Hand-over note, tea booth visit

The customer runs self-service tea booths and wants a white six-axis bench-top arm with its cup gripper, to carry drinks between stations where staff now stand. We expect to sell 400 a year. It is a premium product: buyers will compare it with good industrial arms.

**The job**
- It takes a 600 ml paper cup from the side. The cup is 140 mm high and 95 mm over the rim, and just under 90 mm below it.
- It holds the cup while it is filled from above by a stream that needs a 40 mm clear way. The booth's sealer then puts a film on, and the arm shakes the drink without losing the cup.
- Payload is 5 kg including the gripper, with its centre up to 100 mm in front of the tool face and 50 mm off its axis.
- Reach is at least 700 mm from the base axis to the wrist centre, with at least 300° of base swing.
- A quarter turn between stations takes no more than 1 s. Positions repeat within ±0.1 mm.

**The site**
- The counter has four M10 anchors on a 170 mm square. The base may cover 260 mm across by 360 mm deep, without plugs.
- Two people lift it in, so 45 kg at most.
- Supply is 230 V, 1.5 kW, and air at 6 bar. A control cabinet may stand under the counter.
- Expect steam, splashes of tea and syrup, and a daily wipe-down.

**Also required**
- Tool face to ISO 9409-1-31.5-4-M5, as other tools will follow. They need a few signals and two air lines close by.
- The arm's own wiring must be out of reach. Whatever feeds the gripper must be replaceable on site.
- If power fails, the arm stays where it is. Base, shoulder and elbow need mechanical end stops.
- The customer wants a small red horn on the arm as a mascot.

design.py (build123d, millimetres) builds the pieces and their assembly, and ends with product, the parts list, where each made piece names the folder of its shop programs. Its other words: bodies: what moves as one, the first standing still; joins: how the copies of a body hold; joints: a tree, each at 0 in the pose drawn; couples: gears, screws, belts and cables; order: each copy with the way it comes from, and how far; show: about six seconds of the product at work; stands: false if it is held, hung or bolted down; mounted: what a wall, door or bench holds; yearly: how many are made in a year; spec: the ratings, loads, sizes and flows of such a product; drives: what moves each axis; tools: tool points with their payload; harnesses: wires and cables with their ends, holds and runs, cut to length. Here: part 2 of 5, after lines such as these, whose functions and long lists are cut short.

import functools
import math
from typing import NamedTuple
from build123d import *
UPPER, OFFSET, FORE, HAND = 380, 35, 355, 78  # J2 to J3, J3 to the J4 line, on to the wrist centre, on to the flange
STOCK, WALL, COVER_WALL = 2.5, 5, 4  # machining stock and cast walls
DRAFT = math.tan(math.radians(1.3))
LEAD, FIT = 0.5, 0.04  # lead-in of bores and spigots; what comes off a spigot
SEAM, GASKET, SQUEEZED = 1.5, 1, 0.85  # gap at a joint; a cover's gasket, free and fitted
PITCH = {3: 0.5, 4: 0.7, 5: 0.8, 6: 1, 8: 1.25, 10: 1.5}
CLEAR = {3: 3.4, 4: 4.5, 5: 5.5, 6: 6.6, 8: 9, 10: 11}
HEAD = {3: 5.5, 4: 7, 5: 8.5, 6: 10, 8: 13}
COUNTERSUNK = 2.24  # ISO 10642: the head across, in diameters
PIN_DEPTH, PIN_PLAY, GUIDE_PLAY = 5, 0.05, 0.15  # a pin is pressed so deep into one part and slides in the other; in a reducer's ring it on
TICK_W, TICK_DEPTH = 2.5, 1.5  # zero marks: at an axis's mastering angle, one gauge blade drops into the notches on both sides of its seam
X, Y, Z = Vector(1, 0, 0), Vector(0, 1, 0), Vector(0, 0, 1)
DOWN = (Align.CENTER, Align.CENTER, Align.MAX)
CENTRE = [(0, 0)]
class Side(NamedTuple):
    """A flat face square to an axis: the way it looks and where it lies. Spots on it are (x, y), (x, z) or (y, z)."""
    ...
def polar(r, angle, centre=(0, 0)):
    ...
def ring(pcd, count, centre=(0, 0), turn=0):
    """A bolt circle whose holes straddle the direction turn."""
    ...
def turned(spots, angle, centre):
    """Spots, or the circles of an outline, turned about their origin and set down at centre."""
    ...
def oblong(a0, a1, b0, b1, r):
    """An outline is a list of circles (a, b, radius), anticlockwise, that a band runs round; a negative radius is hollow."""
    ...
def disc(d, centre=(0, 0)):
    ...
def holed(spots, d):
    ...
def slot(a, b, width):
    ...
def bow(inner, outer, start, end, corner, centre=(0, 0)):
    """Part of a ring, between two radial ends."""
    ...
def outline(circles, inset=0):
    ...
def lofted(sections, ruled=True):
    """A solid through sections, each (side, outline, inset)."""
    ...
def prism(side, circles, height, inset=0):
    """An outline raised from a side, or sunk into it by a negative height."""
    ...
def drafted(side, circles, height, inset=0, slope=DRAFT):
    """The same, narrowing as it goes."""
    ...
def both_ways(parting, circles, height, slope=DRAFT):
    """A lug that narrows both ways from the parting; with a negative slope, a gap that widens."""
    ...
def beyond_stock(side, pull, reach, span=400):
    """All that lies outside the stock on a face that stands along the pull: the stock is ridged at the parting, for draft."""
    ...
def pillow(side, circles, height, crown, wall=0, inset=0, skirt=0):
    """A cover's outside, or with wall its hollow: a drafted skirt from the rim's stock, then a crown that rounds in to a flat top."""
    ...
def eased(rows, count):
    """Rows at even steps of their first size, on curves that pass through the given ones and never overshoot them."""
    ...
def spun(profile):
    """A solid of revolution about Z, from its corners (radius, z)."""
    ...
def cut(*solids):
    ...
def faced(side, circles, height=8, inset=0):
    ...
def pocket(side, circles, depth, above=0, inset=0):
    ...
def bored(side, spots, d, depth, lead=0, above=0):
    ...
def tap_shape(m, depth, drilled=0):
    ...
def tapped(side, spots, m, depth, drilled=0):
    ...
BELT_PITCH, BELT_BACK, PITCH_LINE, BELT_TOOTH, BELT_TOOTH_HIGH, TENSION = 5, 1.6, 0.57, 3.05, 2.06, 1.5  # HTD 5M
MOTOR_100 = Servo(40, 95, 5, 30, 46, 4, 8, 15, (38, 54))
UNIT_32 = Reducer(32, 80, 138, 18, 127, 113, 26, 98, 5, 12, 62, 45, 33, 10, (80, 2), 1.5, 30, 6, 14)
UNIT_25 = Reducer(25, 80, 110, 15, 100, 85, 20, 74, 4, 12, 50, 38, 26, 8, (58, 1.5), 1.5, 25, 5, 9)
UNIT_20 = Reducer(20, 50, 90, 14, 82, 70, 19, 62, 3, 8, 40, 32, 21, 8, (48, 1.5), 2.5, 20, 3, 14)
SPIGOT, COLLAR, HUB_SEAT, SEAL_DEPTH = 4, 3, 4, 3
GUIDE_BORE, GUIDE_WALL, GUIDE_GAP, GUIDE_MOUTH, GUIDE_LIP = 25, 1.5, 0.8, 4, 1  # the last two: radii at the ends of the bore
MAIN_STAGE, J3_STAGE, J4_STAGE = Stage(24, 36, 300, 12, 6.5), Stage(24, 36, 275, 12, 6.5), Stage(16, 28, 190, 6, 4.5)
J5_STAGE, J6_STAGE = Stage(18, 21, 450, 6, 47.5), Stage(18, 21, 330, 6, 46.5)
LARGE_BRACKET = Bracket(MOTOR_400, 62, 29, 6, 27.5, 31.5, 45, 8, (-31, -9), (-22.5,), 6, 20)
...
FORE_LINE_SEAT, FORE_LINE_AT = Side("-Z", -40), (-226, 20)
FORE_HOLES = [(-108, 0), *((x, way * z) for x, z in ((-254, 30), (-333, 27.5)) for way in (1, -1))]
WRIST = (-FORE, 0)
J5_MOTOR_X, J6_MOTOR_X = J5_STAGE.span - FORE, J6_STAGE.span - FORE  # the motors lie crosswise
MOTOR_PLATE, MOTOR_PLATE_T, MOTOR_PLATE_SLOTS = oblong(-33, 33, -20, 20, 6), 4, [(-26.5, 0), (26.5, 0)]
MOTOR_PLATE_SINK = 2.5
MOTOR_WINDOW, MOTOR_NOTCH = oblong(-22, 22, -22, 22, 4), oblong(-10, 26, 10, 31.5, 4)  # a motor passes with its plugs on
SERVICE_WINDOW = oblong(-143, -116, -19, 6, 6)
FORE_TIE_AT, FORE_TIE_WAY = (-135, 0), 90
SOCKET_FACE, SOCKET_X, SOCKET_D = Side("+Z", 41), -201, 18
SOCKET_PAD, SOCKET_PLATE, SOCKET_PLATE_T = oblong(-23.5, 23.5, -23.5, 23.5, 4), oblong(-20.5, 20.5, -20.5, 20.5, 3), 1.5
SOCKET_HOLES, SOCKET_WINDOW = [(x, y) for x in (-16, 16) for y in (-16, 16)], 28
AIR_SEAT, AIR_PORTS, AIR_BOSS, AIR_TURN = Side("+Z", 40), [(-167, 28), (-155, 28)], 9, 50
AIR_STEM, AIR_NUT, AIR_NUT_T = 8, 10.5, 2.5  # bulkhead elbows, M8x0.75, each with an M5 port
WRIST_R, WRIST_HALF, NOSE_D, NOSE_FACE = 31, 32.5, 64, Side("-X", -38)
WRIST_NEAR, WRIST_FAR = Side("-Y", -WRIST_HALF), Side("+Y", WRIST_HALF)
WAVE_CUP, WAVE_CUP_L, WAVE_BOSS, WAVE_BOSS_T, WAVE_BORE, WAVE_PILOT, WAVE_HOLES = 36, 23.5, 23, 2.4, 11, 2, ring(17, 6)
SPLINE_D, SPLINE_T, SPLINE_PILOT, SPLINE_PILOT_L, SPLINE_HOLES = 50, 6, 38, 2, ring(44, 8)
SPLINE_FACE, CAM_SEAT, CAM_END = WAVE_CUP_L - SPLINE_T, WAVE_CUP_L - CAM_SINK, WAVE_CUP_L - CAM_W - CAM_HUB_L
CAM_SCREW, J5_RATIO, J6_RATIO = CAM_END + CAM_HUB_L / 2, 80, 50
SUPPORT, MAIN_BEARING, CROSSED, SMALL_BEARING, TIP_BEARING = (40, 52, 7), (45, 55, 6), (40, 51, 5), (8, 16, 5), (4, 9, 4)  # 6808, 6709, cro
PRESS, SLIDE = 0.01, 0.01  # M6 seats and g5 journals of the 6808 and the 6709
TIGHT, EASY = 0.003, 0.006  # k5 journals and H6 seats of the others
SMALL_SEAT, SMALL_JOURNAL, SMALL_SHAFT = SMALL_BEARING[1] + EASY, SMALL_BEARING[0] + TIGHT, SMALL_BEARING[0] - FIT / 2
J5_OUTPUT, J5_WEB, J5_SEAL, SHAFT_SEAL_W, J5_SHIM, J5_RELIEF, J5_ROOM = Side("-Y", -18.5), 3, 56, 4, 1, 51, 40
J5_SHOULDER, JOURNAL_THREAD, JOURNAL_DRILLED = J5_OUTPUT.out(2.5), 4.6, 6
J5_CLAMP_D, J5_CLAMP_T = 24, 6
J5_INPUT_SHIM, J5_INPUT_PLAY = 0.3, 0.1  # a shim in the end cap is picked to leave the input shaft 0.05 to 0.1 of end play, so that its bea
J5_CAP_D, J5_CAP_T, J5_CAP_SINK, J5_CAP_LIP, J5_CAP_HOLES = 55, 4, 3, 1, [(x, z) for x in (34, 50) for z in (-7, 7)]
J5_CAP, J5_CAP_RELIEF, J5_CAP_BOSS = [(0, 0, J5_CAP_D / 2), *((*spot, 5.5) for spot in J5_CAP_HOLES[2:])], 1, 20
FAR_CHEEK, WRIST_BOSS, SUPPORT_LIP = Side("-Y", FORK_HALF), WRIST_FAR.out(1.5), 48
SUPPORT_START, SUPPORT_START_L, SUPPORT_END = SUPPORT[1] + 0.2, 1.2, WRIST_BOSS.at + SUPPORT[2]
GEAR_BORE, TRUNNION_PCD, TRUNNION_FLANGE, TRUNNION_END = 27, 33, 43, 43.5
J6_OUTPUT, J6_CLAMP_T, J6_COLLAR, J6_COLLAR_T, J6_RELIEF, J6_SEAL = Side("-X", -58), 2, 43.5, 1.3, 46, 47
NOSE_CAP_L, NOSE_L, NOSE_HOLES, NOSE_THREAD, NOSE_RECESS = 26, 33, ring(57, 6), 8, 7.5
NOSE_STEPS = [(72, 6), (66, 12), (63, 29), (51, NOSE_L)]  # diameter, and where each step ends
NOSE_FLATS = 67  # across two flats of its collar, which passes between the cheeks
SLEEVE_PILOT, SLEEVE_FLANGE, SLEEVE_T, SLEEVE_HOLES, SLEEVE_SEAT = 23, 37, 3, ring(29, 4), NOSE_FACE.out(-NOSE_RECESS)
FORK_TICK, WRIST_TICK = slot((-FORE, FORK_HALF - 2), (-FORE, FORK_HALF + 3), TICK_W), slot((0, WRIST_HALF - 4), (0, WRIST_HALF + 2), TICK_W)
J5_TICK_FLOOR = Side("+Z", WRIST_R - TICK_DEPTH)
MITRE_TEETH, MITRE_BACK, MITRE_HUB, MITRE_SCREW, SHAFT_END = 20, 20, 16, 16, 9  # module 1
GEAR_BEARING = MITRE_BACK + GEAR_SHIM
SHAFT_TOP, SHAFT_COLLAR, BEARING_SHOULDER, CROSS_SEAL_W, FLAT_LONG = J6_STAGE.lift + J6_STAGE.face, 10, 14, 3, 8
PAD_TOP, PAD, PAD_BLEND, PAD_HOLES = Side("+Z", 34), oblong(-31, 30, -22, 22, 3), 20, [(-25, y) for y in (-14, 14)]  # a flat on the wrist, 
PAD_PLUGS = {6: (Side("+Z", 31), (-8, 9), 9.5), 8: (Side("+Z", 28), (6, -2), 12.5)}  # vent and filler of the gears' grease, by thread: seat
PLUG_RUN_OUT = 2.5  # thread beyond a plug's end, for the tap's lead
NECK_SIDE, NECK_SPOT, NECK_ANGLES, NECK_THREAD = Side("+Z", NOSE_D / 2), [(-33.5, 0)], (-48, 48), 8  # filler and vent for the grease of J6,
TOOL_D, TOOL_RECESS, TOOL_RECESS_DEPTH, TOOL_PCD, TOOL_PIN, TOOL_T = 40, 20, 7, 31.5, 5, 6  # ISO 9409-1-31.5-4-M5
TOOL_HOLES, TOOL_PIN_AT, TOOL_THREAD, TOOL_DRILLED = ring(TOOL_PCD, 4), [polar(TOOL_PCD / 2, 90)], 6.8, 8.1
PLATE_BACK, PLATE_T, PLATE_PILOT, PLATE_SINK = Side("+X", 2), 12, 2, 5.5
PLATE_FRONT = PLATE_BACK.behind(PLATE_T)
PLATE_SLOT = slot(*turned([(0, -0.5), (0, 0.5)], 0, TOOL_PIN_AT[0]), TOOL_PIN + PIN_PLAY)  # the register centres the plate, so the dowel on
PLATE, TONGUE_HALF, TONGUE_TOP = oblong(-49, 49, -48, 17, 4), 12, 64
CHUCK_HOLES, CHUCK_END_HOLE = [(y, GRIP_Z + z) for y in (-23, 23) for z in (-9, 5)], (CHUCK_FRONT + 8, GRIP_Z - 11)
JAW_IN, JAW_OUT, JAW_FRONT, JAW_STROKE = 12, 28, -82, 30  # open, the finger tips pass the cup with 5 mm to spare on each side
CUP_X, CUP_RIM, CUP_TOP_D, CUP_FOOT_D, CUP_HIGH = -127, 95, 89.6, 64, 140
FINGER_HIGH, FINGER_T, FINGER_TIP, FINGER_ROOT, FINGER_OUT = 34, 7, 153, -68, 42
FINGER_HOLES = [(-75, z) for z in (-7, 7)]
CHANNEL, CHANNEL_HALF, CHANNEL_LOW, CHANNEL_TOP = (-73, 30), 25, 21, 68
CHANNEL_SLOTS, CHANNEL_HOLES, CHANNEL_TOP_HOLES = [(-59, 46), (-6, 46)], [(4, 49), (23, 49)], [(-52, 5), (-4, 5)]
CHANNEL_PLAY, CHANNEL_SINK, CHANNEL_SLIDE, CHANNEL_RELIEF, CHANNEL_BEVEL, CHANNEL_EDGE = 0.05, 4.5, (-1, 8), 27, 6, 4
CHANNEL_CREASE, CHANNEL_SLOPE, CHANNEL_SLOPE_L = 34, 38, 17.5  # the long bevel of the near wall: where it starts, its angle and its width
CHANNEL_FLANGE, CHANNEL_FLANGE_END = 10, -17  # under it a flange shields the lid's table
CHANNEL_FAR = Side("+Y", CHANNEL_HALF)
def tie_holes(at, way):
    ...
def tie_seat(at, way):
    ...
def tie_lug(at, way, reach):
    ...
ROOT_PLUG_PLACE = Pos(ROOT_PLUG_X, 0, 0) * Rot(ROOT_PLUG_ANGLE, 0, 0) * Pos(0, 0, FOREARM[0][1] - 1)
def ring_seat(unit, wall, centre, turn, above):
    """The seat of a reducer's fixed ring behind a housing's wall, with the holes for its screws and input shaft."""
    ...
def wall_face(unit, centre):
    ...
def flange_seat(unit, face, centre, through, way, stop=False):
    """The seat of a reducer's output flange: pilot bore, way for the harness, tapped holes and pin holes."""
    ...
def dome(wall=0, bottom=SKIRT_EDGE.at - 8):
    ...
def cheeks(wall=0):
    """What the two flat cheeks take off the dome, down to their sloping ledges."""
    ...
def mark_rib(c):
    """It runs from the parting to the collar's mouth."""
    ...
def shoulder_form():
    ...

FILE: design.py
def collar_room(c):
    """What the core leaves hollow in a collar: the ring's seat, and the flange's room but for the stop's boss."""
    inner, outer, start, end = c.track
    room = prism(c.floor.out(STOCK), disc(c.unit.flange_d - 3, c.centre), c.floor.at - J2_MOUTH.at)
    boss = prism(c.boss.out(STOCK), bow(inner - 4, outer + 4, end - 3, start + 363, 2, c.centre), -30)
    return (room - boss) + prism(c.wall.out(-c.unit.wall - STOCK), disc(c.unit.ring_d - 2 * STOCK, c.centre), J2_MOUTH.at - c.wall.at + c.unit.wall + 1)


@functools.cache
def shoulder_room():
    wall = J2_WALL.out(STOCK)
    with BuildPart() as part:
        add(dome(WALL, FLOOR_TOP))
        cut(*cheeks(WALL))
        cut(prism(Side("+Y", CHEEK - 12), oblong(-120, 120, 232, 420, 5), 60))
        add(prism(wall.out(-1), disc(HEAD_D - 2 * WALL - 4, J2), 40))
        add(drafted(BAY_FACE.out(STOCK), BAY, -BAY_FACE.at + 2, BAY_INSET + WALL, 0.001))
        cut(prism(wall, disc(HEAD_D - 2, J2), -60), prism(wall, J2_PAD, -14))
        cut(*[prism(BAY_FACE.out(STOCK + 1), slot(spot, polar(8, math.degrees(math.atan2(spot[1] - 315, spot[0] + 25)), spot), 13), -22) for spot in BAY_HOLES])
        cut(prism(SHOULDER_TIE.out(STOCK), tie_lug(SHOULDER_TIE_AT, SHOULDER_TIE_WAY, 38), -15))
        cut(prism(LUG_FACE, LUG, -17))
        add(prism(wall.out(1), disc(UNIT_32.shaft, J2), -20))
        add(collar_room(J2_COLLAR))
        add(prism(J1_FACE.out(STOCK), disc(SKIRT_BORE), 29) - prism(Side("+Z", DOG_LOW + 4), oblong(-100, -73, -DOG_HALF, DOG_HALF, 5), 30))
        add(prism(J1_FACE.out(STOCK + 1), disc(UNIT_32.way - 6), -20))
    return part.part


def collar(c):
    """Seal seat, room for the flange and its screws, the dog's track, the zero mark and the ring's seat."""
    faced(J2_MOUTH, disc(2 * (c.radius + RIB_PROUD + 2), c.centre), 4)
    bored(J2_MOUTH, [c.centre], c.seal, SEAL_DEPTH, LEAD)
    bored(J2_MOUTH, [c.centre], c.unit.flange_d + 2, c.boss.at - J2_MOUTH.at)
    bored(c.boss, [c.centre], c.unit.ring_d + 2 * DOG_GAP, c.floor.at - c.boss.at)
    pocket(c.boss, bow(*c.track, c.corner, c.centre), c.floor.at - c.boss.at)
    pocket(J2_MOUTH, c.notch, RIB_TICK)
    ring_seat(c.unit, c.wall, c.centre, c.turn, c.wall.at - c.unit.wall - c.floor.at)


def make_shoulder():
    with BuildPart() as part:
        add(shoulder_form())
        cut(shoulder_room())
        faced(SKIRT_EDGE, disc(SKIRT_D + 3))
        faced(J1_FACE, disc(UNIT_32.flange_d + 4), 4)
        flange_seat(UNIT_32, J1_FACE, (0, 0), FLOOR_TOP - J1_FACE.at + 1, J1_PIN_WAY)
        bored(SKIRT_EDGE, [(ZERO_R, 0)], ZERO_PIN, 16)
        faced(DOG_SEAT, oblong(-40, 40, 180, 230, 5))
        tapped(DOG_SEAT, DOG_SCREW, 8, DOG_THREAD)
        bored(DOG_SEAT, DOG_PINS, DOG_PIN, DOG_PIN_DEPTH)
        collar(J2_COLLAR)
        faced(LUG_FACE, LUG, 4, -2)
        tapped(LUG_FACE, LUG_HOLES, 6, 10)
        faced(BAY_FACE, BAY, 4)
        tapped(BAY_FACE, BAY_HOLES, 4, 9)
        faced(J2_WALL, wall_face(UNIT_32, J2), 4)
        faced(J2_WALL, J2_PAD, 4)
        tapped(J2_WALL, J2_PAD_HOLES, 6, BRACKET_THREAD[6])
        faced(SHOULDER_TIE, tie_seat(SHOULDER_TIE_AT, SHOULDER_TIE_WAY), BAY_FACE.at - SHOULDER_TIE.at)
        tapped(SHOULDER_TIE, tie_holes(SHOULDER_TIE_AT, SHOULDER_TIE_WAY), 3, 7)
    return part.part


def bossed(room, rim, bosses, reach):
    """A cover's hollow, less a boss for each screw."""
    return room.cut(*[drafted(rim.out(-STOCK - 2), boss, reach, slope=-DRAFT) for boss in bosses])


def notches(edge, holes, width):
    """The recess for each screw head, which runs out square to the cover's edge."""
    wire = outline(edge).outer_wire()
    nearest = [wire.closest_points(Vertex(*spot, 0))[0] for spot in holes]
    return [slot(spot, polar(2 * width, math.degrees(math.atan2(p.Y - spot[1], p.X - spot[0])), spot), width) for spot, p in zip(holes, nearest)]


def cover_screws(rim, edge, holes, m, grip, sink, reach):
    faced(rim.behind(0), edge, inset=-10)
    bored(rim.out(grip), holes, CLEAR[m], grip)
    cut(*[prism(rim.out(grip), notch, reach) for notch in notches(edge, holes, sink)])


BAY_RIM, ARM_COVER_RIM, CAP_RIM, FORE_COVER_RIM = (side.out(SQUEEZED) for side in (BAY_FACE, ARM_RIM, ELBOW_REAR, NEAR_SEAT))
BAY_SINK, ARM_SINK, CAP_SINK, FORE_SINK = 8.5, 11, 11, 6.5


BAY_LINE_SEAT, BAY_LINE_AT = BAY_RIM.out(BAY_COVER_HIGH + MOUNT_PAD), [(15, 318), (-32, 366)]


def shoulder_crown(wall=0):
    return pillow(BAY_RIM, BAY, BAY_COVER_HIGH, BAY_COVER_CROWN, wall, BAY_INSET, BAY_COVER_SKIRT)


def shoulder_cover_form():
    return shoulder_crown().fuse(*[drafted(BAY_RIM.out(BAY_COVER_HIGH - 2), disc(MOUNT_SEAT, spot), MOUNT_PAD + 4, slope=0.1) for spot in BAY_LINE_AT])


def shoulder_cover_room():
    return bossed(shoulder_crown(COVER_WALL), BAY_RIM, notches(BAY, BAY_HOLES, 14), BAY_COVER_HIGH + 6)


def make_shoulder_cover():
    with BuildPart() as part:
        add(shoulder_cover_form())
        cut(shoulder_cover_room())
        cover_screws(BAY_RIM, BAY, BAY_HOLES, 4, BAY_COVER_GRIP, BAY_SINK, BAY_COVER_HIGH)
        bored(BAY_LINE_SEAT, BAY_LINE_AT, MOUNT_SEAT, 0, above=3)
        bored(BAY_LINE_SEAT, BAY_LINE_AT, 4, MOUNT_PAD + COVER_WALL + 1)
    return part.part


def upper_arm_form():
    with BuildPart() as part:
        add(drafted(ARM_RIM.out(STOCK), ARM, ARM_RIM.at - ARM_FACE.at - 2 * STOCK, -STOCK * DRAFT))
        cut(drafted(ARM_FACE.out(STOCK), disc(UNIT_25.flange_d - 4, J3), -UNIT_25.flange_t, slope=0.05))
    return part.part


ARM_SEATS = [(J2_COLLAR, ARM_FACE, (0, 0), LOWER_HUB), (J3_COLLAR, J3_FACE, J3, TOP_HUB - UNIT_25.flange_t)]  # collar, face, centre, hub
DOG_SCREWS = [polar(c.unit.flange_pcd / 2, DOG_ANGLE, centre) for c, _, centre, _ in ARM_SEATS]
DECK_SPOTS = {DECK_BOSS - 3: [*DOG_SCREWS, ARM_EARTH_AT], MOUNT_SEAT: ARM_TIE_AT}  # spot-faces, by diameter
ARM_TICKS = [c.tick(centre, 2, 12) for c, _, centre, _ in ARM_SEATS]


@functools.cache
def upper_arm_room():
    """A closed box between the hubs of the two reducers; its core is held through the windows in the deck."""
    rim, floor = ARM_RIM.out(STOCK), ARM_FACE.behind(WALL)
    depth, high = ARM_FACE.at - ARM_RIM.at, floor.at - DECK.at + 1
    with BuildPart() as hollow:
        add(drafted(rim.out(1), ARM, -(depth + STOCK + 1 - WALL), ARM_WALL - 0.5, 2 * DRAFT))
        cut(drafted(floor.out(-1), disc(2 * LOWER_R + 6), LOWER_HUB - WALL + 1, slope=0.2))
        cut(drafted(floor.out(-1), disc(2 * TOP_R + 14, J3), high - 1, slope=0.2))
        cut(prism(DECK, ARM, -WALL))
        add([prism(DECK.out(1), window, -WALL - 2) for window in DECK_WINDOWS])
        add(drafted(DECK.out(1), DECK_MOUTH, DECK.at - ARM_FACE.at + TOP_HUB - 1, slope=0.5))
        cut(*[drafted(floor.out(-1), disc(DECK_BOSS + 2, spot), high + 2, slope=2 * DRAFT) for spot in DECK_SPOTS[DECK_BOSS - 3]])
        cut(*[prism(DECK.out(2), disc(MOUNT_SEAT - 2, spot), -2 - WALL - 3) for spot in ARM_TIE_AT])
        cut(*[drafted(floor.out(-1), disc(DECK_BOSS, spot), 9, slope=0.1) for spot in ARM_LINE_AT])
        cut(*[drafted(floor.out(-1), disc(ARM_BOSS + 2, spot), depth + 2, slope=2 * DRAFT) for spot in ARM_HOLES])
    return hollow.part


def make_upper_arm():
    with BuildPart() as part:
        add(upper_arm_form())
        cut(upper_arm_room())
        faced(ARM_FACE, ARM, inset=-5)
        bored(ARM_FACE, [J3], UNIT_25.flange_d + 1, UNIT_25.flange_t, LEAD)
        for (c, face, centre, hub), spot, tick in zip(ARM_SEATS, DOG_SCREWS, ARM_TICKS):
            flange_seat(c.unit, face, centre, hub + 1, DOG_ANGLE, True)
            bored(face, [spot], CLEAR[c.unit.screw], face.at - DECK.at + 1)
            pocket(ARM_FACE, tick, TICK_DEPTH)
        tapped(ARM_FACE, ARM_LINE_AT, 4, MOUNT_THREAD)
        faced(ARM_RIM, ARM, inset=-5)
        tapped(ARM_RIM, ARM_HOLES, 4, 8)
        for d, spots in DECK_SPOTS.items():
            bored(DECK, spots, d, 0, above=3)
        tapped(DECK, [ARM_EARTH_AT], 4, 8)
        bored(DECK, ARM_TIE_AT, 4, WALL + 4)
    return part.part


@functools.cache
def arm_cover_form(wall=0):
    return pillow(ARM_COVER_RIM, ARM, ARM_COVER_HIGH, ARM_COVER_CROWN, wall)


def arm_cover_room():
    return bossed(arm_cover_form(COVER_WALL), ARM_COVER_RIM, holed(ARM_HOLES, ARM_BOSS), ARM_COVER_HIGH + 6)


def make_upper_arm_cover():
    with BuildPart() as part:
        add(arm_cover_form())
        cut(arm_cover_room())
        cover_screws(ARM_COVER_RIM, ARM, ARM_HOLES, 4, ARM_COVER_GRIP, ARM_SINK, ARM_COVER_HIGH)
    return part.part


def make_horn():
    with BuildPart() as part:
        for z, x, y, across, deep in HORN:
            with BuildSketch(Plane.XY.offset(z)):
                with Locations((x, y)):
                    Ellipse(across, deep)
        loft()
        cut(Pos(0, -0.1, 0) * arm_cover_form())
    return part.part


def crowned(bottom, top, half, corner, swell):
    """A section of the elbow: a rounded oblong whose top and bottom fall away from the parting."""
    low, high, near, far = bottom + corner, top - corner, half - corner, half + swell - corner
    fall, far_fall = (y * 1.5 * DRAFT for y in (near, far))
    return [(far, low + far_fall, corner), (far, high - far_fall, corner), (0, high, corner), (-near, high - fall, corner), (-near, low + fall, corner), (0, low, corner)]


def elbow_loft(rows, count):
    return lofted([(Side("+X", x), crowned(*sizes), 0) for x, *sizes in eased(rows, count)], ruled=False)


def clamp_boss(half):
    """A section of the boss under the line's clamp; it is widest at the parting."""
    r = CLAMP_W / 2
    return [(CLAMP_X, r - half, r), (CLAMP_X, 0, r + 1.5), (CLAMP_X, half - r, r), (CLAMP_X, 0, r + 1.5)]


CLAMP_PAD = clamp_boss(CLAMP_HALF)
CAP_JOINT = crowned(*ELBOW[-1][1:])


@functools.cache
def elbow_form():
    with BuildPart() as part:
        add(elbow_loft(ELBOW, 17))
        cut(beyond_stock(ELBOW_FRONT, Y, 54), beyond_stock(ELBOW_REAR, Y, 70 + FAR))
        add([drafted(Side("+Y", 0), disc(BARREL_D), J3_MOUTH.out(STOCK).at), mark_rib(J3_COLLAR)])
        add(drafted(Side("+Y", 0), SIDE, SIDE_FACE.out(STOCK).at, 0.1))
        add(lofted([(CLAMP_FOOT, clamp_boss(CLAMP_FOOT_HALF), 0), (CLAMP_SEAT.out(6), clamp_boss(CLAMP_HALF - 2), 0)]) - beyond_stock(CLAMP_SEAT.out(1), Y, CLAMP_HALF))
    return part.part


@functools.cache
def elbow_room():
    wall = J3_WALL.out(STOCK)
    with BuildPart() as part:
        add(elbow_loft(ELBOW_ROOM, 22))
        add(prism(SIDE_FACE.out(-11), SIDE, -SIDE_FACE.at + 11 + wall.at - 1, WALL + 2) - prism(J4_WALL.out(STOCK - 0.5), oblong(-80, 80, -80, 120, 5), -30))
        add(prism(SIDE_FACE.out(STOCK), SIDE_WINDOW, -30))
        cut(prism(wall, disc(BARREL_D - 4), -40), prism(wall, J3_PAD, -40, -5))
        cut(*[prism(ELBOW_REAR.out(14), slot(spot, (spot[0] + math.copysign(7, spot[0]), 19 + (spot[1] - 19) * 1.15), 14), -32) for spot in CAP_HOLES])
        cut(prism(ELBOW_REAR.out(14), CAP_WEB, -30))
        cut(prism(ELBOW_TIE.out(STOCK), oblong(ELBOW_TIE_AT[0] - 8, 70 + FAR, ELBOW_TIE_AT[1] + 5, ELBOW_TIE_AT[1] + TIE_FOOT + 1, 4), -15))
        cut(*[prism(SIDE_FACE, disc(11, spot), -10) for spot in SIDE_HOLES], *[prism(CLAMP_SEAT, disc(11, spot), -11.5) for spot in CLAMP_HOLES])
        add(prism(wall.out(1), disc(UNIT_25.shaft), -20))
        add(collar_room(J3_COLLAR))
        add(prism(J4_WALL.out(STOCK + 1), disc(UNIT_20.shaft, J4), -20))
        add(prism(J4_WALL.out(-UNIT_20.wall - STOCK), disc(UNIT_20.ring_d - 2 * STOCK, J4), -16))
    return part.part


def make_elbow():
    with BuildPart() as part:
        add(elbow_form())
        cut(elbow_room())
        collar(J3_COLLAR)
        faced(SIDE_FACE, SIDE, 4, -1)
        tapped(SIDE_FACE, SIDE_HOLES, 4, 5.5)
        bored(J3_WALL, ring(UNIT_25.ring_pcd, UNIT_25.count), 11, 0, above=4)
        faced(J3_STEP_END, J3_STEP, ELBOW_REAR.at - J3_STEP_END.at)
        tapped(J3_WALL, J3_PAD_HOLES, 6, BRACKET_THREAD[6])
        faced(ELBOW_FRONT, disc(120, J4))
        bored(ELBOW_FRONT, [J4], J4_SEAL, SEAL_DEPTH, LEAD)
        pocket(ELBOW_FRONT, ELBOW_TICK, J4_TICK_L)
        ring_seat(UNIT_20, J4_WALL, J4, J4_MOTOR_WAY, J4_WALL.at - UNIT_20.wall - ELBOW_FRONT.at - SEAL_DEPTH)
        faced(ELBOW_REAR, CAP_JOINT, inset=-5)
        tapped(ELBOW_REAR, CAP_HOLES, 4, 8)
        for d, spots in J4_SPOTS.items():
            bored(J4_WALL, spots, d, 0, above=6)
        tapped(J4_WALL, J4_PAD_HOLES, 4, BRACKET_THREAD[4])
        faced(ELBOW_TIE, tie_seat(ELBOW_TIE_AT, ELBOW_TIE_WAY), ELBOW_REAR.at - ELBOW_TIE.at)
        tapped(ELBOW_TIE, tie_holes(ELBOW_TIE_AT, ELBOW_TIE_WAY), 3, 7)
        faced(CLAMP_SEAT, CLAMP_PAD, inset=-2)
        tapped(CLAMP_SEAT, CLAMP_HOLES, 4, CLAMP_THREAD)
    return part.part


def elbow_cap_form():
    return elbow_loft(CAP, 13)


def elbow_cap_room():
    return bossed(elbow_loft(CAP_ROOM, 13), CAP_RIM, holed(CAP_HOLES, 16), 50)


def make_elbow_cap():
    with BuildPart() as part:
        add(elbow_cap_form())
        cut(elbow_cap_room())
        cover_screws(CAP_RIM, CAP_JOINT, CAP_HOLES, 4, CAP_GRIP, CAP_SINK, 45)
    return part.part


def forearm_loft(rows, count):
    return lofted([(Side("+X", x), oblong(-w, w, -h, h, r), 0) for x, w, h, r in eased(rows, count)], ruled=False)


def fork_gap():
    """The slot between the cheeks, and the scoop with round corners on both sides of the parting."""
    def scoop(z, x, half, corner):
        start = FORK_HALF - 3 - corner
        return Side("+Z", z), [(x - corner, corner - half, corner), (x - corner, half - corner, corner), (SCOOP_START, start, corner), (SCOOP_START, -start, corner)], 0

    (_, *middle), (high, *mouth) = FORK_SCOOP
    slot_through = both_ways(Side("+Z", 0), oblong(-420, CROTCH_X, -FORK_HALF, FORK_HALF, 5), high - 1, -DRAFT)
    return slot_through + lofted([scoop(-high, *mouth), scoop(0, *middle), scoop(high, *mouth)])


def crotch_wall():
    """The wedge that the core leaves to the wall behind the scoop."""
    (_, middle, *_), (high, mouth, *_) = FORK_SCOOP
    rows = [(-high, mouth), (-3, middle + 3), (3, middle + 3), (high, mouth)]
    return lofted([(Side("+Z", z), oblong(-420, x + 1.4 * WALL, -SEAT_HALF, SEAT_HALF, 5), -abs(z) * DRAFT) for z, x in rows])


def motor_bay(x, way):
    """Pocket and tapped holes for a wrist motor's plate, and the notch that its sockets and plugs pass."""
    notch = [(a, way * b, r) for a, b, r in MOTOR_NOTCH][::way]
    return turned(oblong(-35, 35, -20.5, 20.5, 6), 0, (x, 0)), turned(MOTOR_PLATE_SLOTS, 0, (x, 0)), turned(notch, 0, (x, 0))


MOTOR_BAYS = [(NEAR_SEAT, *motor_bay(J5_MOTOR_X, -1)), (FAR_SEAT, *motor_bay(J6_MOTOR_X, 1))]

FORE_WINDOWS = [SERVICE_WINDOW, *(turned(MOTOR_WINDOW, 0, (x, 0)) for x in (J5_MOTOR_X, J6_MOTOR_X))]
SOCKET_SEAT = turned(SOCKET_PAD, 0, (SOCKET_X, 0))


@functools.cache
def forearm_form():
    middle = Side("+Z", 0)
    with BuildPart() as part:
        add(forearm_loft(FOREARM, 16))
        add(prism(Side("+Y", -50), [(*WRIST, CHEEK_R), CHEEK_TIP], 100, 0.1))
        cut(fork_gap(), beyond_stock(ROOT, Z, 54))
        cut(*[both_ways(middle, oblong(-420, SEAT_START - STOCK, *sorted((way * (SEAT_HALF + 3), way * 80)), 2), 60, -DRAFT) for way in (1, -1)])
        add(drafted(SOCKET_FACE.out(-3), SOCKET_SEAT, 3 + STOCK, -0.5, 0.1))
        add(drafted(FORE_LINE_SEAT.out(-2), disc(MOUNT_SEAT, FORE_LINE_AT), 4, slope=0.1))
    return part.part


@functools.cache
def forearm_room():
    with BuildPart() as part:
        add(forearm_loft(FOREARM_ROOM, 10))
        cut(crotch_wall())
        cut(*[prism(seat.out(-3), disc(10, spot), -14) for seat, _, holes, _ in MOTOR_BAYS for spot in holes])
        cut(prism(AIR_SEAT, slot(*[(x, y + 2) for x, y in AIR_PORTS], 16), -AIR_BOSS))
        add(prism(J4_FACE.out(STOCK + 1), disc(UNIT_20.way - 6), -20))
        add(prism(J4_FACE.out(STOCK), disc(UNIT_20.flange_d - 3), ROOT.at - J4_FACE.at + 3))
        add([prism(Side("+Y", -50), disc(32, (x, 0)), 100) for x in (J5_MOTOR_X, J6_MOTOR_X)])
    return part.part


def make_forearm():
    with BuildPart() as part:
        add(forearm_form())
        cut(forearm_room())
        faced(ROOT, disc(120))
        bored(ROOT, CENTRE, UNIT_20.flange_d + 2, ROOT.at - J4_FACE.at, LEAD)
        flange_seat(UNIT_20, J4_FACE, (0, 0), ROOT_WALL + 2, J4_PIN_WAY)
        pocket(ROOT, ROOT_TICK, J4_TICK_L)
        for seat, plate, holes, notch in MOTOR_BAYS:
            faced(seat, oblong(-420, SEAT_START, -60, 60, 5), 15)
            for window in (*FORE_WINDOWS, notch):
                pocket(seat, window, 17)
            pocket(seat, plate, MOTOR_PLATE_SINK)
            tapped(seat.out(-MOTOR_PLATE_SINK), holes, 4, 8.5)
            tapped(seat, FORE_HOLES, 3, 5)
        tapped(NEAR_SEAT, tie_holes(FORE_TIE_AT, FORE_TIE_WAY), 3, 6.5)
        bored(NEAR_SEAT, [WRIST], J5_CAP_D, 12, LEAD)
        bored(NEAR_SEAT, turned(J5_CAP_HOLES, 0, WRIST), 4, 12)
        bored(FAR_CHEEK, [WRIST], SUPPORT[1] - PRESS, SUPPORT_END - FORK_HALF, above=1)
        bored(FAR_CHEEK, [WRIST], SUPPORT_START, SUPPORT_START_L, above=1)  # the bearing starts square in this step
        bored(FAR_SEAT, [WRIST], SUPPORT_LIP, 12)
        faced(J5_TICK_FLOOR, FORK_TICK, 4)
        bored(FORE_LINE_SEAT, [FORE_LINE_AT], MOUNT_SEAT + 1, 0, above=3)
        bored(FORE_LINE_SEAT, [FORE_LINE_AT], 4, 7)
        faced(SOCKET_FACE, SOCKET_SEAT, 4, -2)
        bored(SOCKET_FACE, [(SOCKET_X, 0)], SOCKET_WINDOW, 9)
        bored(SOCKET_FACE, turned(SOCKET_HOLES, 0, (SOCKET_X, 0)), 3, 9)
        bored(AIR_SEAT, AIR_PORTS, AIR_NUT + 1, 0, above=5)
        bored(AIR_SEAT, AIR_PORTS, AIR_STEM + 0.2, AIR_BOSS + 1)
        cut(ROOT_PLUG_PLACE * spun([(0, 4), (5.5, 4), (5.5, 0), (3, 0), (3, -9), (0, -9)]))
    return part.part


def leaf(half, tip):
    """A whole outline from its upper half."""
    return [*half, tip, *((x, -z, r) for x, z, r in half[::-1])]


FORE_COVER, FORE_FLAT, FORE_COVER_TOP = leaf(FORE_COVER_HALF, CHEEK_TIP), leaf(FORE_FLAT_HALF, FORE_FLAT_TIP), FORE_COVER_RIM.out(FORE_COVER_HIGH)


@functools.cache
def forearm_cover_form(wall=0):
    """A low edge that thins toward the tip, and a crown that rises from it to a narrow flat; with wall, the hollow."""
    def section(share):
        rise = 1 - (1 - share) ** 2
        high = FORE_SKIRT + (FORE_COVER_HIGH - FORE_SKIRT) * rise - wall * (0.45 + 0.55 * share)
        circles = [tuple(a + (b - a) * share for a, b in zip(edge, flat)) for edge, flat in zip(FORE_COVER, FORE_FLAT)]
        tilt = Pos(-FORE, 0, 0) * Rot(0, -FORE_SKIRT_FALL * (1 - rise), 0) * Pos(FORE, 0, 0)
        return (FORE_COVER_RIM.out(high).plane.location * tilt * outline(circles, wall + 2 * FORE_SKIRT * DRAFT)).outer_wire()

    foot = -STOCK - bool(wall)
    rim = (FORE_COVER_RIM.out(foot).plane * outline(FORE_COVER, wall + foot * DRAFT)).outer_wire()
    return Solid.make_loft([rim, section(0)], True) + Solid.make_loft([section(k / 5) for k in range(6)])


def forearm_cover_room():
    room = bossed(forearm_cover_form(FORE_COVER_WALL), FORE_COVER_RIM, notches(FORE_COVER, FORE_HOLES, 10), FORE_COVER_HIGH + 6)
    return room.cut(*[drafted(FORE_COVER_TOP, disc(11, spot), -FORE_COVER_BOSS, slope=0.1) for spot in FORE_COVER_TAPS])


def make_forearm_cover():
    with BuildPart() as part:
        add(forearm_cover_form())
        cut(forearm_cover_room())
        faced(FORE_COVER_RIM.behind(0), FORE_COVER, inset=-10)
        bored(FORE_COVER_RIM.out(FORE_COVER_GRIP), FORE_HOLES, CLEAR[3], FORE_COVER_GRIP)
        bored(FORE_COVER_RIM.out(FORE_COVER_GRIP), FORE_HOLES, FORE_SINK, 0, above=FORE_COVER_HIGH)
        bored(FORE_COVER_TOP, FORE_COVER_TAPS, 4, FORE_COVER_BOSS + 1)
    return part.part


@functools.cache
def wrist_form():
    with BuildPart() as part:
        add(prism(Side("+Y", -40), disc(2 * WRIST_R), 80))
        add(Rot(0, -90, 0) * spun([(0, 0), (26, 0), (NOSE_D / 2 - 2, 22), (NOSE_D / 2, 29), (NOSE_D / 2, 50), (0, 50)]))
        cut(*[beyond_stock(side, Z, WRIST_R) for side in (WRIST_NEAR, WRIST_BOSS, NOSE_FACE)])
        crown = [(0, 0, WRIST_R - 0.5), (-2, PAD_TOP.at - PAD_BLEND, PAD_BLEND), (-40, PAD_TOP.at - 4, 4), (-40, 0, 4)]
        add(drafted(Side("+Z", 0), PAD, PAD_TOP.at + 1) & prism(Side("+Y", -40), crown, 80))
    return part.part


def make_wrist_body():
    with BuildPart() as part:
        add(wrist_form())
        for side in (WRIST_NEAR, WRIST_BOSS, NOSE_FACE):
            faced(side, oblong(-60, 60, -60, 60, 5))
        cut(prism(WRIST_FAR, disc(4 * WRIST_R), 4) - prism(WRIST_FAR, disc(TRUNNION_FLANGE), 4))
        bored(WRIST_NEAR, CENTRE, J5_SEAL, SHAFT_SEAL_W, LEAD)
        bored(WRIST_NEAR.out(-SHAFT_SEAL_W), CENTRE, MAIN_BEARING[1] - PRESS, WRIST_HALF - SHAFT_SEAL_W + J5_SHOULDER.at)
        bored(J5_SHOULDER, CENTRE, J5_RELIEF, 1)
        bored(J5_SHOULDER, CENTRE, J5_ROOM, J5_OUTPUT.at - J5_SHOULDER.at)
        bored(J5_OUTPUT, CENTRE, WAVE_BORE, J5_WEB, 0.3)
        bored(J5_OUTPUT, WAVE_HOLES, CLEAR[4], J5_WEB)
        faced(J5_TICK_FLOOR, WRIST_TICK, 4)
        bored(WRIST_BOSS, CENTRE, GEAR_BORE, WRIST_BOSS.at - J5_OUTPUT.at - J5_WEB, LEAD)
        tapped(WRIST_BOSS, ring(TRUNNION_PCD, 4), 3, 12)
        bored(NOSE_FACE, CENTRE, SPLINE_D, NOSE_RECESS, LEAD)
        bored(SLEEVE_SEAT, CENTRE, SLEEVE_PILOT, -SLEEVE_SEAT.at - 5, LEAD)
        tapped(SLEEVE_SEAT, SLEEVE_HOLES, 3, 6)
        tapped(NOSE_FACE, NOSE_HOLES, 3, NOSE_THREAD)
        tapped(PAD_TOP, PAD_HOLES, 3, 6)
        for m, (seat, spot, sink) in PAD_PLUGS.items():
            bored(seat, [spot], sink, 0, above=8)
            tapped(seat, [spot], m, m + PLUG_RUN_OUT, seat.at - 8)
        neck_hole = tap_shape(3, NECK_THREAD) + spun([(0, 2), (1.5 * COUNTERSUNK, 2), (1.5 * COUNTERSUNK, 0), (0, -1.5 * COUNTERSUNK)])
        cut(*[Rot(angle, 0, 0) * NECK_SIDE.places(NECK_SPOT)[0] * neck_hole for angle in NECK_ANGLES])
    return part.part


# ================================================================ milled pieces
def motor_seat(side, motor, thickness):
    bored(side, CENTRE, motor.pilot, thickness, LEAD)
    tapped(side, ring(motor.pcd, 4), motor.screw, thickness + 2 * PITCH[motor.screw])


def adjusting_slots(spots, m):
    """Slots along X, in which a motor slides to tension its belt."""
    return [slot((x - TENSION, y), (x + TENSION, y), CLEAR[m]) for x, y in spots]


def motor_bracket(bracket):
    top, (start, end) = Side("+Z", bracket.height), bracket.run
    with BuildPart() as part:
        with BuildSketch(Plane.YZ.offset(start)):
            Rectangle(2 * bracket.half, bracket.foot, align=(Align.CENTER, Align.MIN))
            Rectangle(2 * bracket.leg, bracket.height, align=(Align.CENTER, Align.MIN))
            Rectangle(2 * bracket.inside, bracket.height, align=(Align.CENTER, Align.MIN), mode=Mode.SUBTRACT)
        extrude(amount=end - start)
        with Locations((0, 0, bracket.height)):
            Box(bracket.length, 2 * bracket.leg, bracket.plate, align=DOWN)
        motor_seat(top, bracket.motor, bracket.plate)
        for way in adjusting_slots(bracket.holes, bracket.screw):
            pocket(Side("-Z", 0), way, bracket.foot)
    return part.part


def make_large_motor_bracket():
    return motor_bracket(LARGE_BRACKET)


def make_small_motor_bracket():
    return motor_bracket(SMALL_BRACKET)


def make_wrist_motor_plate():
    with BuildPart() as part:
        add(prism(Side("+Z", 0), MOTOR_PLATE, MOTOR_PLATE_T))
        motor_seat(Side("-Z", 0), MOTOR_100, MOTOR_PLATE_T)
        for way in adjusting_slots(MOTOR_PLATE_SLOTS, 4):
            pocket(Side("-Z", 0), way, MOTOR_PLATE_T)
    return part.part


J5_CAP_TOP, J5_CAP_FLOOR, J5_CAP_RIM = NEAR_SEAT.out(J5_CAP_T), J5_OUTPUT.out(WAVE_CUP_L).behind(0), J5_OUTPUT.out(SPLINE_FACE).behind(0)
J5_CAP_SEAT = J5_CAP_TOP.behind(J5_CAP_LIP)


def make_j5_end_cap():
    """Its skirt centres the circular spline in the near cheek, and its tail takes the torque of J5 to the fork."""
    with BuildPart() as part:
        add([prism(NEAR_SEAT, J5_CAP, J5_CAP_T), prism(J5_CAP_RIM, disc(J5_CAP_D - FIT / 2), NEAR_SEAT.at - J5_CAP_RIM.at)])
        bored(J5_CAP_RIM, CENTRE, SPLINE_D, SPLINE_T, LEAD)
        cut(prism(J5_CAP_FLOOR, disc(SPLINE_PILOT), -J5_CAP_RELIEF) - prism(J5_CAP_FLOOR, disc(J5_CAP_BOSS), -J5_CAP_RELIEF))  # cup and cam run clear of the floor
        bored(J5_CAP_FLOOR, CENTRE, SMALL_SEAT, J5_CAP_FLOOR.at - J5_CAP_SEAT.at, 0.3)
        bored(J5_CAP_SEAT, CENTRE, BEARING_SHOULDER, J5_CAP_LIP)
        bored(J5_CAP_TOP, SPLINE_HOLES, CLEAR[3], J5_CAP_FLOOR.at - J5_CAP_TOP.at)
        bored(J5_CAP_TOP, SPLINE_HOLES, HEAD[3] + 0.5, J5_CAP_SINK)
        bored(J5_CAP_TOP, J5_CAP_HOLES, CLEAR[4], J5_CAP_T)
    return part.part


def dog_shape(c):
    return bow(c.unit.ring_d / 2 + DOG_PLAY, c.unit.flange_d / 2 - 0.2, -c.sweep, c.sweep, 0.5)


def dog_hole(c):
    return [(c.unit.flange_pcd / 2, 0)]


def stop_dog(c):
    sole = Side("-Z", 0)
    with BuildPart() as part:
        add(prism(sole, dog_shape(c), -c.dog_t))
        bored(sole, c.unit.pins(0), c.unit.pin + PIN_PLAY, c.pin_hole)
        tapped(sole, dog_hole(c), c.unit.screw, 2 * c.unit.screw)
    return part.part


def make_stop_dog_32():
    return stop_dog(J2_COLLAR)


def make_stop_dog_25():
    return stop_dog(J3_COLLAR)


DOG_FACE, DOG_BACK, DOG_PIN_HOLE = DOG_SEAT.out(DOG_T), DOG_SEAT.behind(0), DOG_PIN_L - DOG_PIN_DEPTH + PIN_END_PLAY
DOG_PLATE = oblong(-DOG_HALF, DOG_HALF, DOG_LOW, DOG_TOP, 2)
DOG_SHAPE = [*DOG_PLATE, (-TOOTH_HALF - 3.5, DOG_LOW - 3.5, -3.5), (1 - TOOTH_HALF, TOOTH_END + 1, 1), (TOOTH_HALF - 1, TOOTH_END + 1, 1), (TOOTH_HALF + 3.5, DOG_LOW - 3.5, -3.5)]


def make_shoulder_dog():
    """Its tooth hangs below the seam of J1; two pins take the blow."""
    with BuildPart() as part:
        add(prism(DOG_SEAT, DOG_SHAPE, DOG_T))
        bored(DOG_BACK, DOG_PINS, DOG_PIN + PIN_PLAY, DOG_PIN_HOLE)
        bored(DOG_FACE, DOG_SCREW, CLEAR[8], DOG_T, (8 * COUNTERSUNK - CLEAR[8]) / 2)
    return part.part


LEVER = [(LEVER_TIP_HALF - 1, LEVER_TIP + 1, 1), (LEVER_HALF - 5, BLOCK_Y, 5), (*STOP_PIVOT, LEVER_HALF), (5 - LEVER_HALF, BLOCK_Y, 5), (1 - LEVER_TIP_HALF, LEVER_TIP + 1, 1)]
LEVER_TOP = STOP_SEAT.out(LEVER_HIGH)


def make_stop_lever():
    with BuildPart() as part:
        add(prism(STOP_SEAT, LEVER, LEVER_HIGH))
        bored(LEVER_TOP, [STOP_PIVOT], PIVOT_D, LEVER_HIGH, LEAD)
    return part.part


PLATE_TOP = PLATE[1][1] + PLATE[1][2]
PLATE_SHAPE = [*PLATE[:2], (TONGUE_HALF + 3.5, PLATE_TOP + 3.5, -3.5), (TONGUE_HALF - 1, TONGUE_TOP - 1, 1), (1 - TONGUE_HALF, TONGUE_TOP - 1, 1),
               (-TONGUE_HALF - 3.5, PLATE_TOP + 3.5, -3.5), *PLATE[2:]]
TONGUE_SIDE, TONGUE_END = Side("-Y", -TONGUE_HALF), Side("+Z", TONGUE_TOP)


def make_gripper_plate():
    with BuildPart() as part:
        add(prism(PLATE_BACK, PLATE_SHAPE, -PLATE_T))
        bored(PLATE_BACK, CENTRE, TOOL_D, PLATE_PILOT, LEAD)  # ISO 9409-1-31.5-4-M5
        pocket(PLATE_BACK, PLATE_SLOT, PLATE_T)
        bored(PLATE_BACK, TOOL_HOLES, CLEAR[5], PLATE_T)
        bored(PLATE_FRONT, TOOL_HOLES, 9.5, PLATE_SINK)
        bored(PLATE_BACK, CHUCK_HOLES, CLEAR[4], PLATE_T)
        tapped(TONGUE_SIDE, CHANNEL_SLOTS[1:], 4, 9)
        tapped(TONGUE_END, CHANNEL_TOP_HOLES[1:], 4, 8)
    return part.part


FINGER_R = CUP_TOP_D / 2


def finger_shape():
    """A root that is screwed to the jaw, and a bow round the cup."""
    outer, blend, edge = FINGER_R + FINGER_T, 14, 1

    def beside(r, y):
        return CUP_X + math.sqrt(r**2 - y**2), y

    return [(FINGER_ROOT - edge, JAW_OUT + edge, edge), (FINGER_ROOT - 4, FINGER_OUT - 4, 4), (*beside(outer + blend, FINGER_OUT + blend), -blend),
            (CUP_X, 0, outer), (*polar(outer - edge, FINGER_TIP, (CUP_X, 0)), edge), (*polar(FINGER_R + edge, FINGER_TIP, (CUP_X, 0)), edge),
            (CUP_X, 0, -FINGER_R), (*beside(FINGER_R + edge, JAW_OUT + edge), edge)]


FINGER_SIDE, FINGER_SINK = Side("+Y", FINGER_OUT), 4.5


def make_finger():
    with BuildPart() as part:
        add(prism(Side("+Z", -FINGER_HIGH / 2), finger_shape(), FINGER_HIGH))
        bored(FINGER_SIDE, FINGER_HOLES, CLEAR[4], FINGER_OUT - JAW_OUT)
        bored(FINGER_SIDE, FINGER_HOLES, 8, FINGER_SINK)
    return part.part


CHANNEL_SIDE, CHANNEL_ROOF = Side("-Y", -CHANNEL_HALF), Side("+Z", CHANNEL_TOP)
CHANNEL_CORNER = turned(oblong(0, 15, -12, 12, 7), 45, (CHANNEL[1] - CHANNEL_BEVEL / 2, CHANNEL_TOP - CHANNEL_BEVEL / 2))


(CREASE_Y, CREASE_Z), = turned([(-CHANNEL_HALF, CHANNEL_CREASE)], -CHANNEL_SLOPE, (0, 0))
SLOPE_FACE, SLOPE = Side("-Y", CREASE_Y), oblong(CHANNEL[0] - 10, CHANNEL[1] + 10, CREASE_Z - CHANNEL_SLOPE_L, CREASE_Z + 4, 8.5)  # with the bracket tilted to the bevel
NOSE_ROOM = NOSE_STEPS[1][0] + 2


def channel_slots(width):
    return [slot(*((x, z + by) for by in CHANNEL_SLIDE), width) for x, z in CHANNEL_SLOTS]


def make_lid_bracket():
    """A channel that carries the lid cylinder from the gripper plate's tongue."""
    with BuildPart() as part:
        with BuildSketch(Plane.YZ.offset(CHANNEL[0])):
            with Locations((0, CHANNEL_LOW)):
                Rectangle(2 * CHANNEL_HALF, CHANNEL_TOP - CHANNEL_LOW, align=(Align.CENTER, Align.MIN))
                Rectangle(2 * (TONGUE_HALF + CHANNEL_PLAY), TONGUE_TOP - CHANNEL_LOW, align=(Align.CENTER, Align.MIN), mode=Mode.SUBTRACT)
        extrude(amount=CHANNEL[1] - CHANNEL[0])
        chamfer(part.edges().filter_by(Axis.X).group_by(Axis.Z)[-1], CHANNEL_EDGE)
        add(block(CHANNEL[0], CHANNEL_FLANGE_END, -CHANNEL_HALF, -TONGUE_HALF - CHANNEL_PLAY, CHANNEL_FLANGE, CHANNEL_LOW))
        cut(Rot(CHANNEL_SLOPE, 0, 0) * prism(SLOPE_FACE, SLOPE, 15))
        pocket(CHANNEL_SIDE, CHANNEL_CORNER, 2 * CHANNEL_HALF)  # the tail's bevel
        bored(Side("+X", CHANNEL[1]), CENTRE, NOSE_ROOM, CHANNEL_RELIEF)  # room for the wrist's nose
        for sink, way in zip(channel_slots(9), channel_slots(CLEAR[4])):
            pocket(CHANNEL_SIDE, sink, CHANNEL_SINK)
            pocket(CHANNEL_SIDE, way, CHANNEL_HALF)
        bored(CHANNEL_SIDE, CHANNEL_HOLES, CLEAR[5], CHANNEL_HALF)
        bored(CHANNEL_ROOF, CHANNEL_TOP_HOLES, CLEAR[4], CHANNEL_TOP - TONGUE_TOP)
        tapped(CHANNEL_FAR, LINE_ARM_HOLES, 4, 7)
    return part.part


CLAMP_SHAPE, CLAMP_TOP, CLAMP_END = oblong(-CLAMP_W / 2, CLAMP_W / 2, -CLAMP_HALF, CLAMP_HALF, CLAMP_CORNER), Side("+Z", CLAMP_HIGH / 2), Side("+X", CLAMP_W / 2)
CLAMP_BORE, CLAMP_SCREWS = LINE_D + 0.5, [(0, y) for _, y in CLAMP_HOLES]


def make_line_clamp_half():
    """Two of them squeeze the line, which runs along X."""
    with BuildPart() as part:
        add(prism(Side("+Z", 0), CLAMP_SHAPE, CLAMP_TOP.at))
        fillet(part.edges().group_by(Axis.Z)[-1], CLAMP_EDGE)
        bored(CLAMP_END, CENTRE, CLAMP_BORE, CLAMP_W)
        bored(CLAMP_TOP, CLAMP_SCREWS, CLEAR[4], CLAMP_TOP.at)
        bored(CLAMP_TOP, CLAMP_SCREWS, 8, CLAMP_SINK)
    return part.part


# ================================================================ turned pieces, along Z
def lathed(profile):
    """The blank of a turned piece, from the corners of its half section; a third size rounds a corner."""
    with BuildSketch(Plane.XZ) as section:
        Polygon(*(corner[:2] for corner in profile), align=None)
        for r, z, radius in (corner for corner in profile if len(corner) > 2):
            fillet(section.vertices().sort_by_distance((r, z, 0))[0], radius)
    return Solid.revolve(section.sketch.face(), 360, Axis.Z)


def wave_pulley_profile(unit, stage):
    tip, bore, seat = tip_d(stage.large) / 2, unit.bore / 2, unit.shaft / 2
    return [(seat + LEAD, 0), (tip, 0), (tip, stage.face), (bore, stage.face), (bore, HUB_SEAT), (seat, HUB_SEAT), (seat, LEAD)]


def wave_pulley(unit, stage):
    with BuildPart() as part:
        add(lathed(wave_pulley_profile(unit, stage)))
        add(prism(Side("+Z", -1), toothed(stage.large), stage.face + 2), mode=Mode.INTERSECT)
        bored(Side("+Z", stage.face), unit.hub_holes, CLEAR[3], stage.face - HUB_SEAT)
    return part.part


def make_input_pulley_32():
    return wave_pulley(UNIT_32, MAIN_STAGE)


def make_input_pulley_25():
    return wave_pulley(UNIT_25, J3_STAGE)


def make_input_pulley_20():
    return wave_pulley(UNIT_20, J4_STAGE)


def guide_end(unit, stage):
    return unit.length + unit.wall + stage.lift + stage.face + 13


GUIDE_HUBS = {32: LOWER_HUB, 25: TOP_HUB - UNIT_25.flange_t, 20: ROOT_WALL}


def guide_tube_profile(unit, stage):
    """Keeps the harness off the fast input shaft and off the link's bore, which it leaves in a bell mouth. Its collar is shut in under the reducer's spigot."""
    inner, outer, mouth, collar = unit.guide_bore / 2, unit.bore / 2 - GUIDE_GAP, unit.way / 2 - 0.2, unit.pilot / 2 - 0.1
    low, seat, top = -GUIDE_HUBS[unit.size] - 1, -SPIGOT - COLLAR, guide_end(unit, stage)
    return [(inner, low, GUIDE_MOUTH), (mouth, low), (mouth, seat), (collar, seat), (collar, -SPIGOT - 0.1), (outer, -SPIGOT - 0.1), (outer, top), (inner, top, GUIDE_LIP)]


def guide_tube(unit, stage):
    with BuildPart() as part:
        add(lathed(guide_tube_profile(unit, stage)))
    return part.part


def make_guide_tube_32():
    return guide_tube(UNIT_32, MAIN_STAGE)


def make_guide_tube_25():
    return guide_tube(UNIT_25, J3_STAGE)


def make_guide_tube_20():
    return guide_tube(UNIT_20, J4_STAGE)


def bearing_pair(low, top):
    """The bore for two 688 bearings, from the top down: their outer rings stand on both ends of a shoulder."""
    seat, shoulder, width = SMALL_SEAT / 2, BEARING_SHOULDER / 2, SMALL_BEARING[2]
    return [(seat + 0.3, top), (seat, top - 0.3), (seat, top - width), (shoulder, top - width), (shoulder, low + width), (seat, low + width), (seat, low + 0.3), (seat + 0.3, low)]


def trunnion_profile():
    """Its head clamps the inner ring of the 6808 to the wrist body."""
    pilot, journal, head, low, top = (GEAR_BORE - FIT) / 2, (SUPPORT[0] - SLIDE) / 2, TRUNNION_FLANGE / 2, GEAR_BEARING, TRUNNION_END
    return [(pilot - LEAD, low), (pilot, low + LEAD), (pilot, WRIST_BOSS.at), (journal - LEAD, WRIST_BOSS.at), (journal, WRIST_BOSS.at + LEAD), (journal, SUPPORT_END),
            (head, SUPPORT_END), (head, top), *bearing_pair(low, top)]


def make_trunnion():
    with BuildPart() as part:
        add(lathed(trunnion_profile()))
        bored(Side("+Z", TRUNNION_END), ring(TRUNNION_PCD, 4), CLEAR[3], TRUNNION_END - WRIST_BOSS.at, (3 * COUNTERSUNK - CLEAR[3]) / 2)
    return part.part


SLEEVE_END = SLEEVE_T - SLEEVE_SEAT.at


def j6_input_sleeve_profile():
    pilot, flange, low = (SLEEVE_PILOT - FIT / 2) / 2, SLEEVE_FLANGE / 2, GEAR_BEARING
    return [(pilot - LEAD, low), (pilot, low + LEAD), (pilot, -SLEEVE_SEAT.at), (flange, -SLEEVE_SEAT.at), (flange, SLEEVE_END), *bearing_pair(low, SLEEVE_END)]


def make_j6_input_sleeve():
    with BuildPart() as part:
        add(lathed(j6_input_sleeve_profile()))
        bored(Side("+Z", SLEEVE_END), SLEEVE_HOLES, CLEAR[3], SLEEVE_T, (3 * COUNTERSUNK - CLEAR[3]) / 2)
    return part.part


def shaft(profile, flats):
    """A turned shaft with a flat for each set screw."""
    with BuildPart() as part:
        add(lathed(profile))
        with Locations([(SHAFT_FLAT, 0, z) for z in flats]):
            Box(3, 12, FLAT_LONG, align=(Align.MIN, Align.CENTER, Align.CENTER), mode=Mode.SUBTRACT)
    return part.part


def gear_end(collar):
    """A shaft from its mitre gear up to its collar."""
    end, seat = SMALL_SHAFT / 2, SMALL_JOURNAL / 2
    return [(0, SHAFT_END), (end - LEAD, SHAFT_END), (end, SHAFT_END + LEAD), (end, MITRE_BACK), (seat, GEAR_BEARING), (seat, collar), (SHAFT_COLLAR / 2, collar)]


def pulley_end(collar, top):
    """A shaft from its collar, through a bearing, to the end that carries a pulley."""
    end, seat, past = SMALL_SHAFT / 2, SMALL_JOURNAL / 2, collar + SMALL_BEARING[2]
    return [(SHAFT_COLLAR / 2, collar), (seat, collar), (seat, past), (end, past + LEAD), (end, top - LEAD), (end - LEAD, top), (0, top)]


def cross_shaft_profile():
    """Both bearings are pressed home on the ends of its collar, on which the seal runs."""
    return [*gear_end(GEAR_BEARING + SMALL_BEARING[2]), *pulley_end(TRUNNION_END - SMALL_BEARING[2], SHAFT_TOP)]

def j6_input_shaft_profile():
    end, seat, top = SMALL_SHAFT / 2, -J6_OUTPUT.at - CAM_SEAT, -J6_OUTPUT.at - CAM_END
    return [*gear_end(SLEEVE_END), (SHAFT_COLLAR / 2, seat), (end, seat), (end, top - LEAD), (end - LEAD, top), (0, top)]


J5_CLAMP_TOP, J5_BEARING = WAVE_BOSS_T + J5_CLAMP_T, J5_OUTPUT.at - J5_CAP_SEAT.at - J5_INPUT_SHIM - J5_INPUT_PLAY - SMALL_BEARING[2]
J5_TIP, J5_PULLEY = J5_CLAMP_TOP - TIP_BEARING[2], J5_STAGE.lift + J5_OUTPUT.at


def j5_input_shaft_profile():
    """It runs in the cup's clamp and in the end cap, on both sides of the wave generator."""
    tip, neck, end = (TIP_BEARING[0] + TIGHT) / 2, TIP_BEARING[0] / 2 + 0.75, SMALL_SHAFT / 2
    return [(0, J5_TIP), (tip - 0.3, J5_TIP), (tip, J5_TIP + 0.3), (tip, J5_CLAMP_TOP), (neck, J5_CLAMP_TOP), (neck, CAM_END - 1), (end, CAM_END + 0.25), (end, CAM_SEAT),
            (SHAFT_COLLAR / 2, CAM_SEAT), *pulley_end(J5_BEARING, J5_PULLEY + J5_STAGE.face)]


CROSS_FLATS, J6_FLATS, J5_FLATS = [MITRE_SCREW - 1, J6_STAGE.lift + J6_STAGE.face / 2], [MITRE_SCREW - 1, -J6_OUTPUT.at - CAM_SCREW], [CAM_SCREW, J5_PULLEY + J5_STAGE.face / 2]


def make_cross_shaft():
    return shaft(cross_shaft_profile(), CROSS_FLATS)


def make_j6_input_shaft():
    return shaft(j6_input_shaft_profile(), J6_FLATS)


def make_j5_input_shaft():
    return shaft(j5_input_shaft_profile(), J5_FLATS)


JOURNAL_END = J5_OUTPUT.at - J5_SHOULDER.at
JOURNAL_STEP, JOURNAL_FACE = JOURNAL_END + MAIN_BEARING[2] + J5_SHIM, Side("+Z", SPLINE_FACE)


def j5_journal_profile():
    """The circular spline is screwed to its flange, on which the seal runs; the cup passes through it."""
    bore, seat, flange, low, top = SPLINE_PILOT / 2, (MAIN_BEARING[0] - SLIDE) / 2, (SPLINE_D - FIT) / 2, JOURNAL_END, SPLINE_FACE
    return [(bore, low), (seat - LEAD, low), (seat, low + LEAD), (seat, JOURNAL_STEP), (flange - LEAD, JOURNAL_STEP), (flange, JOURNAL_STEP + LEAD), (flange, top),
            (bore + 0.3, top), (bore, top - 0.3)]


def make_j5_journal():
    with BuildPart() as part:
        add(lathed(j5_journal_profile()))
        tapped(JOURNAL_FACE, SPLINE_HOLES, 3, JOURNAL_THREAD, JOURNAL_DRILLED)
    return part.part


def j5_cup_clamp_profile():
    """The nut plate in the cup; its pilot centres the cup on the wrist body."""
    pilot, outer, seat, way, low, top = (WAVE_BORE - FIT / 2) / 2, J5_CLAMP_D / 2, (TIP_BEARING[1] + EASY) / 2, TIP_BEARING[1] / 2 - 0.5, -WAVE_PILOT, J5_CLAMP_TOP
    return [(way, low), (pilot - LEAD, low), (pilot, low + LEAD), (pilot, WAVE_BOSS_T), (outer - LEAD, WAVE_BOSS_T), (outer, WAVE_BOSS_T + LEAD), (outer, top),
            (seat + 0.3, top), (seat, top - 0.3), (seat, J5_TIP), (way, J5_TIP)]


def make_j5_cup_clamp():
    with BuildPart() as part:
        add(lathed(j5_cup_clamp_profile()))
        bored(Side("+Z", J5_CLAMP_TOP), WAVE_HOLES, 4, J5_CLAMP_T)
    return part.part


NOSE_SPLINE, NOSE_BEARING = Side("-Z", NOSE_FACE.at - J6_OUTPUT.at - SPLINE_FACE), NOSE_FACE.at - J6_OUTPUT.at + J6_CLAMP_T
NOSE_SEAT = Side("+Z", NOSE_STEPS[2][1])
NOSE_TICK, TOOL_TICK = slot((-NOSE_STEPS[3][0] / 2 - 2.5, 0), (-NOSE_D / 2, 0), TICK_W), slot((0, -TOOL_D / 2 - TICK_W / 2 + 1), (0, -TOOL_D / 2 - 3), TICK_W)
NOSE_FLAT_CUTS = [oblong(*sorted((way * NOSE_FLATS / 2, way * (NOSE_FLATS / 2 + 14))), -24, 24, 6.5) for way in (1, -1)]


def nose_outside(low, top):
    """The nose's steps between two heights, each with a bevelled front edge."""
    found, start = [], low
    for d, end in NOSE_STEPS:
        if end > low and start < top:
            end = min(end, top)
            found += [(d / 2, start + LEAD * (start == low)), (d / 2, end - LEAD), (d / 2 - LEAD, end)]
            start = end
    return [(found[0][0] - LEAD, low), *found]
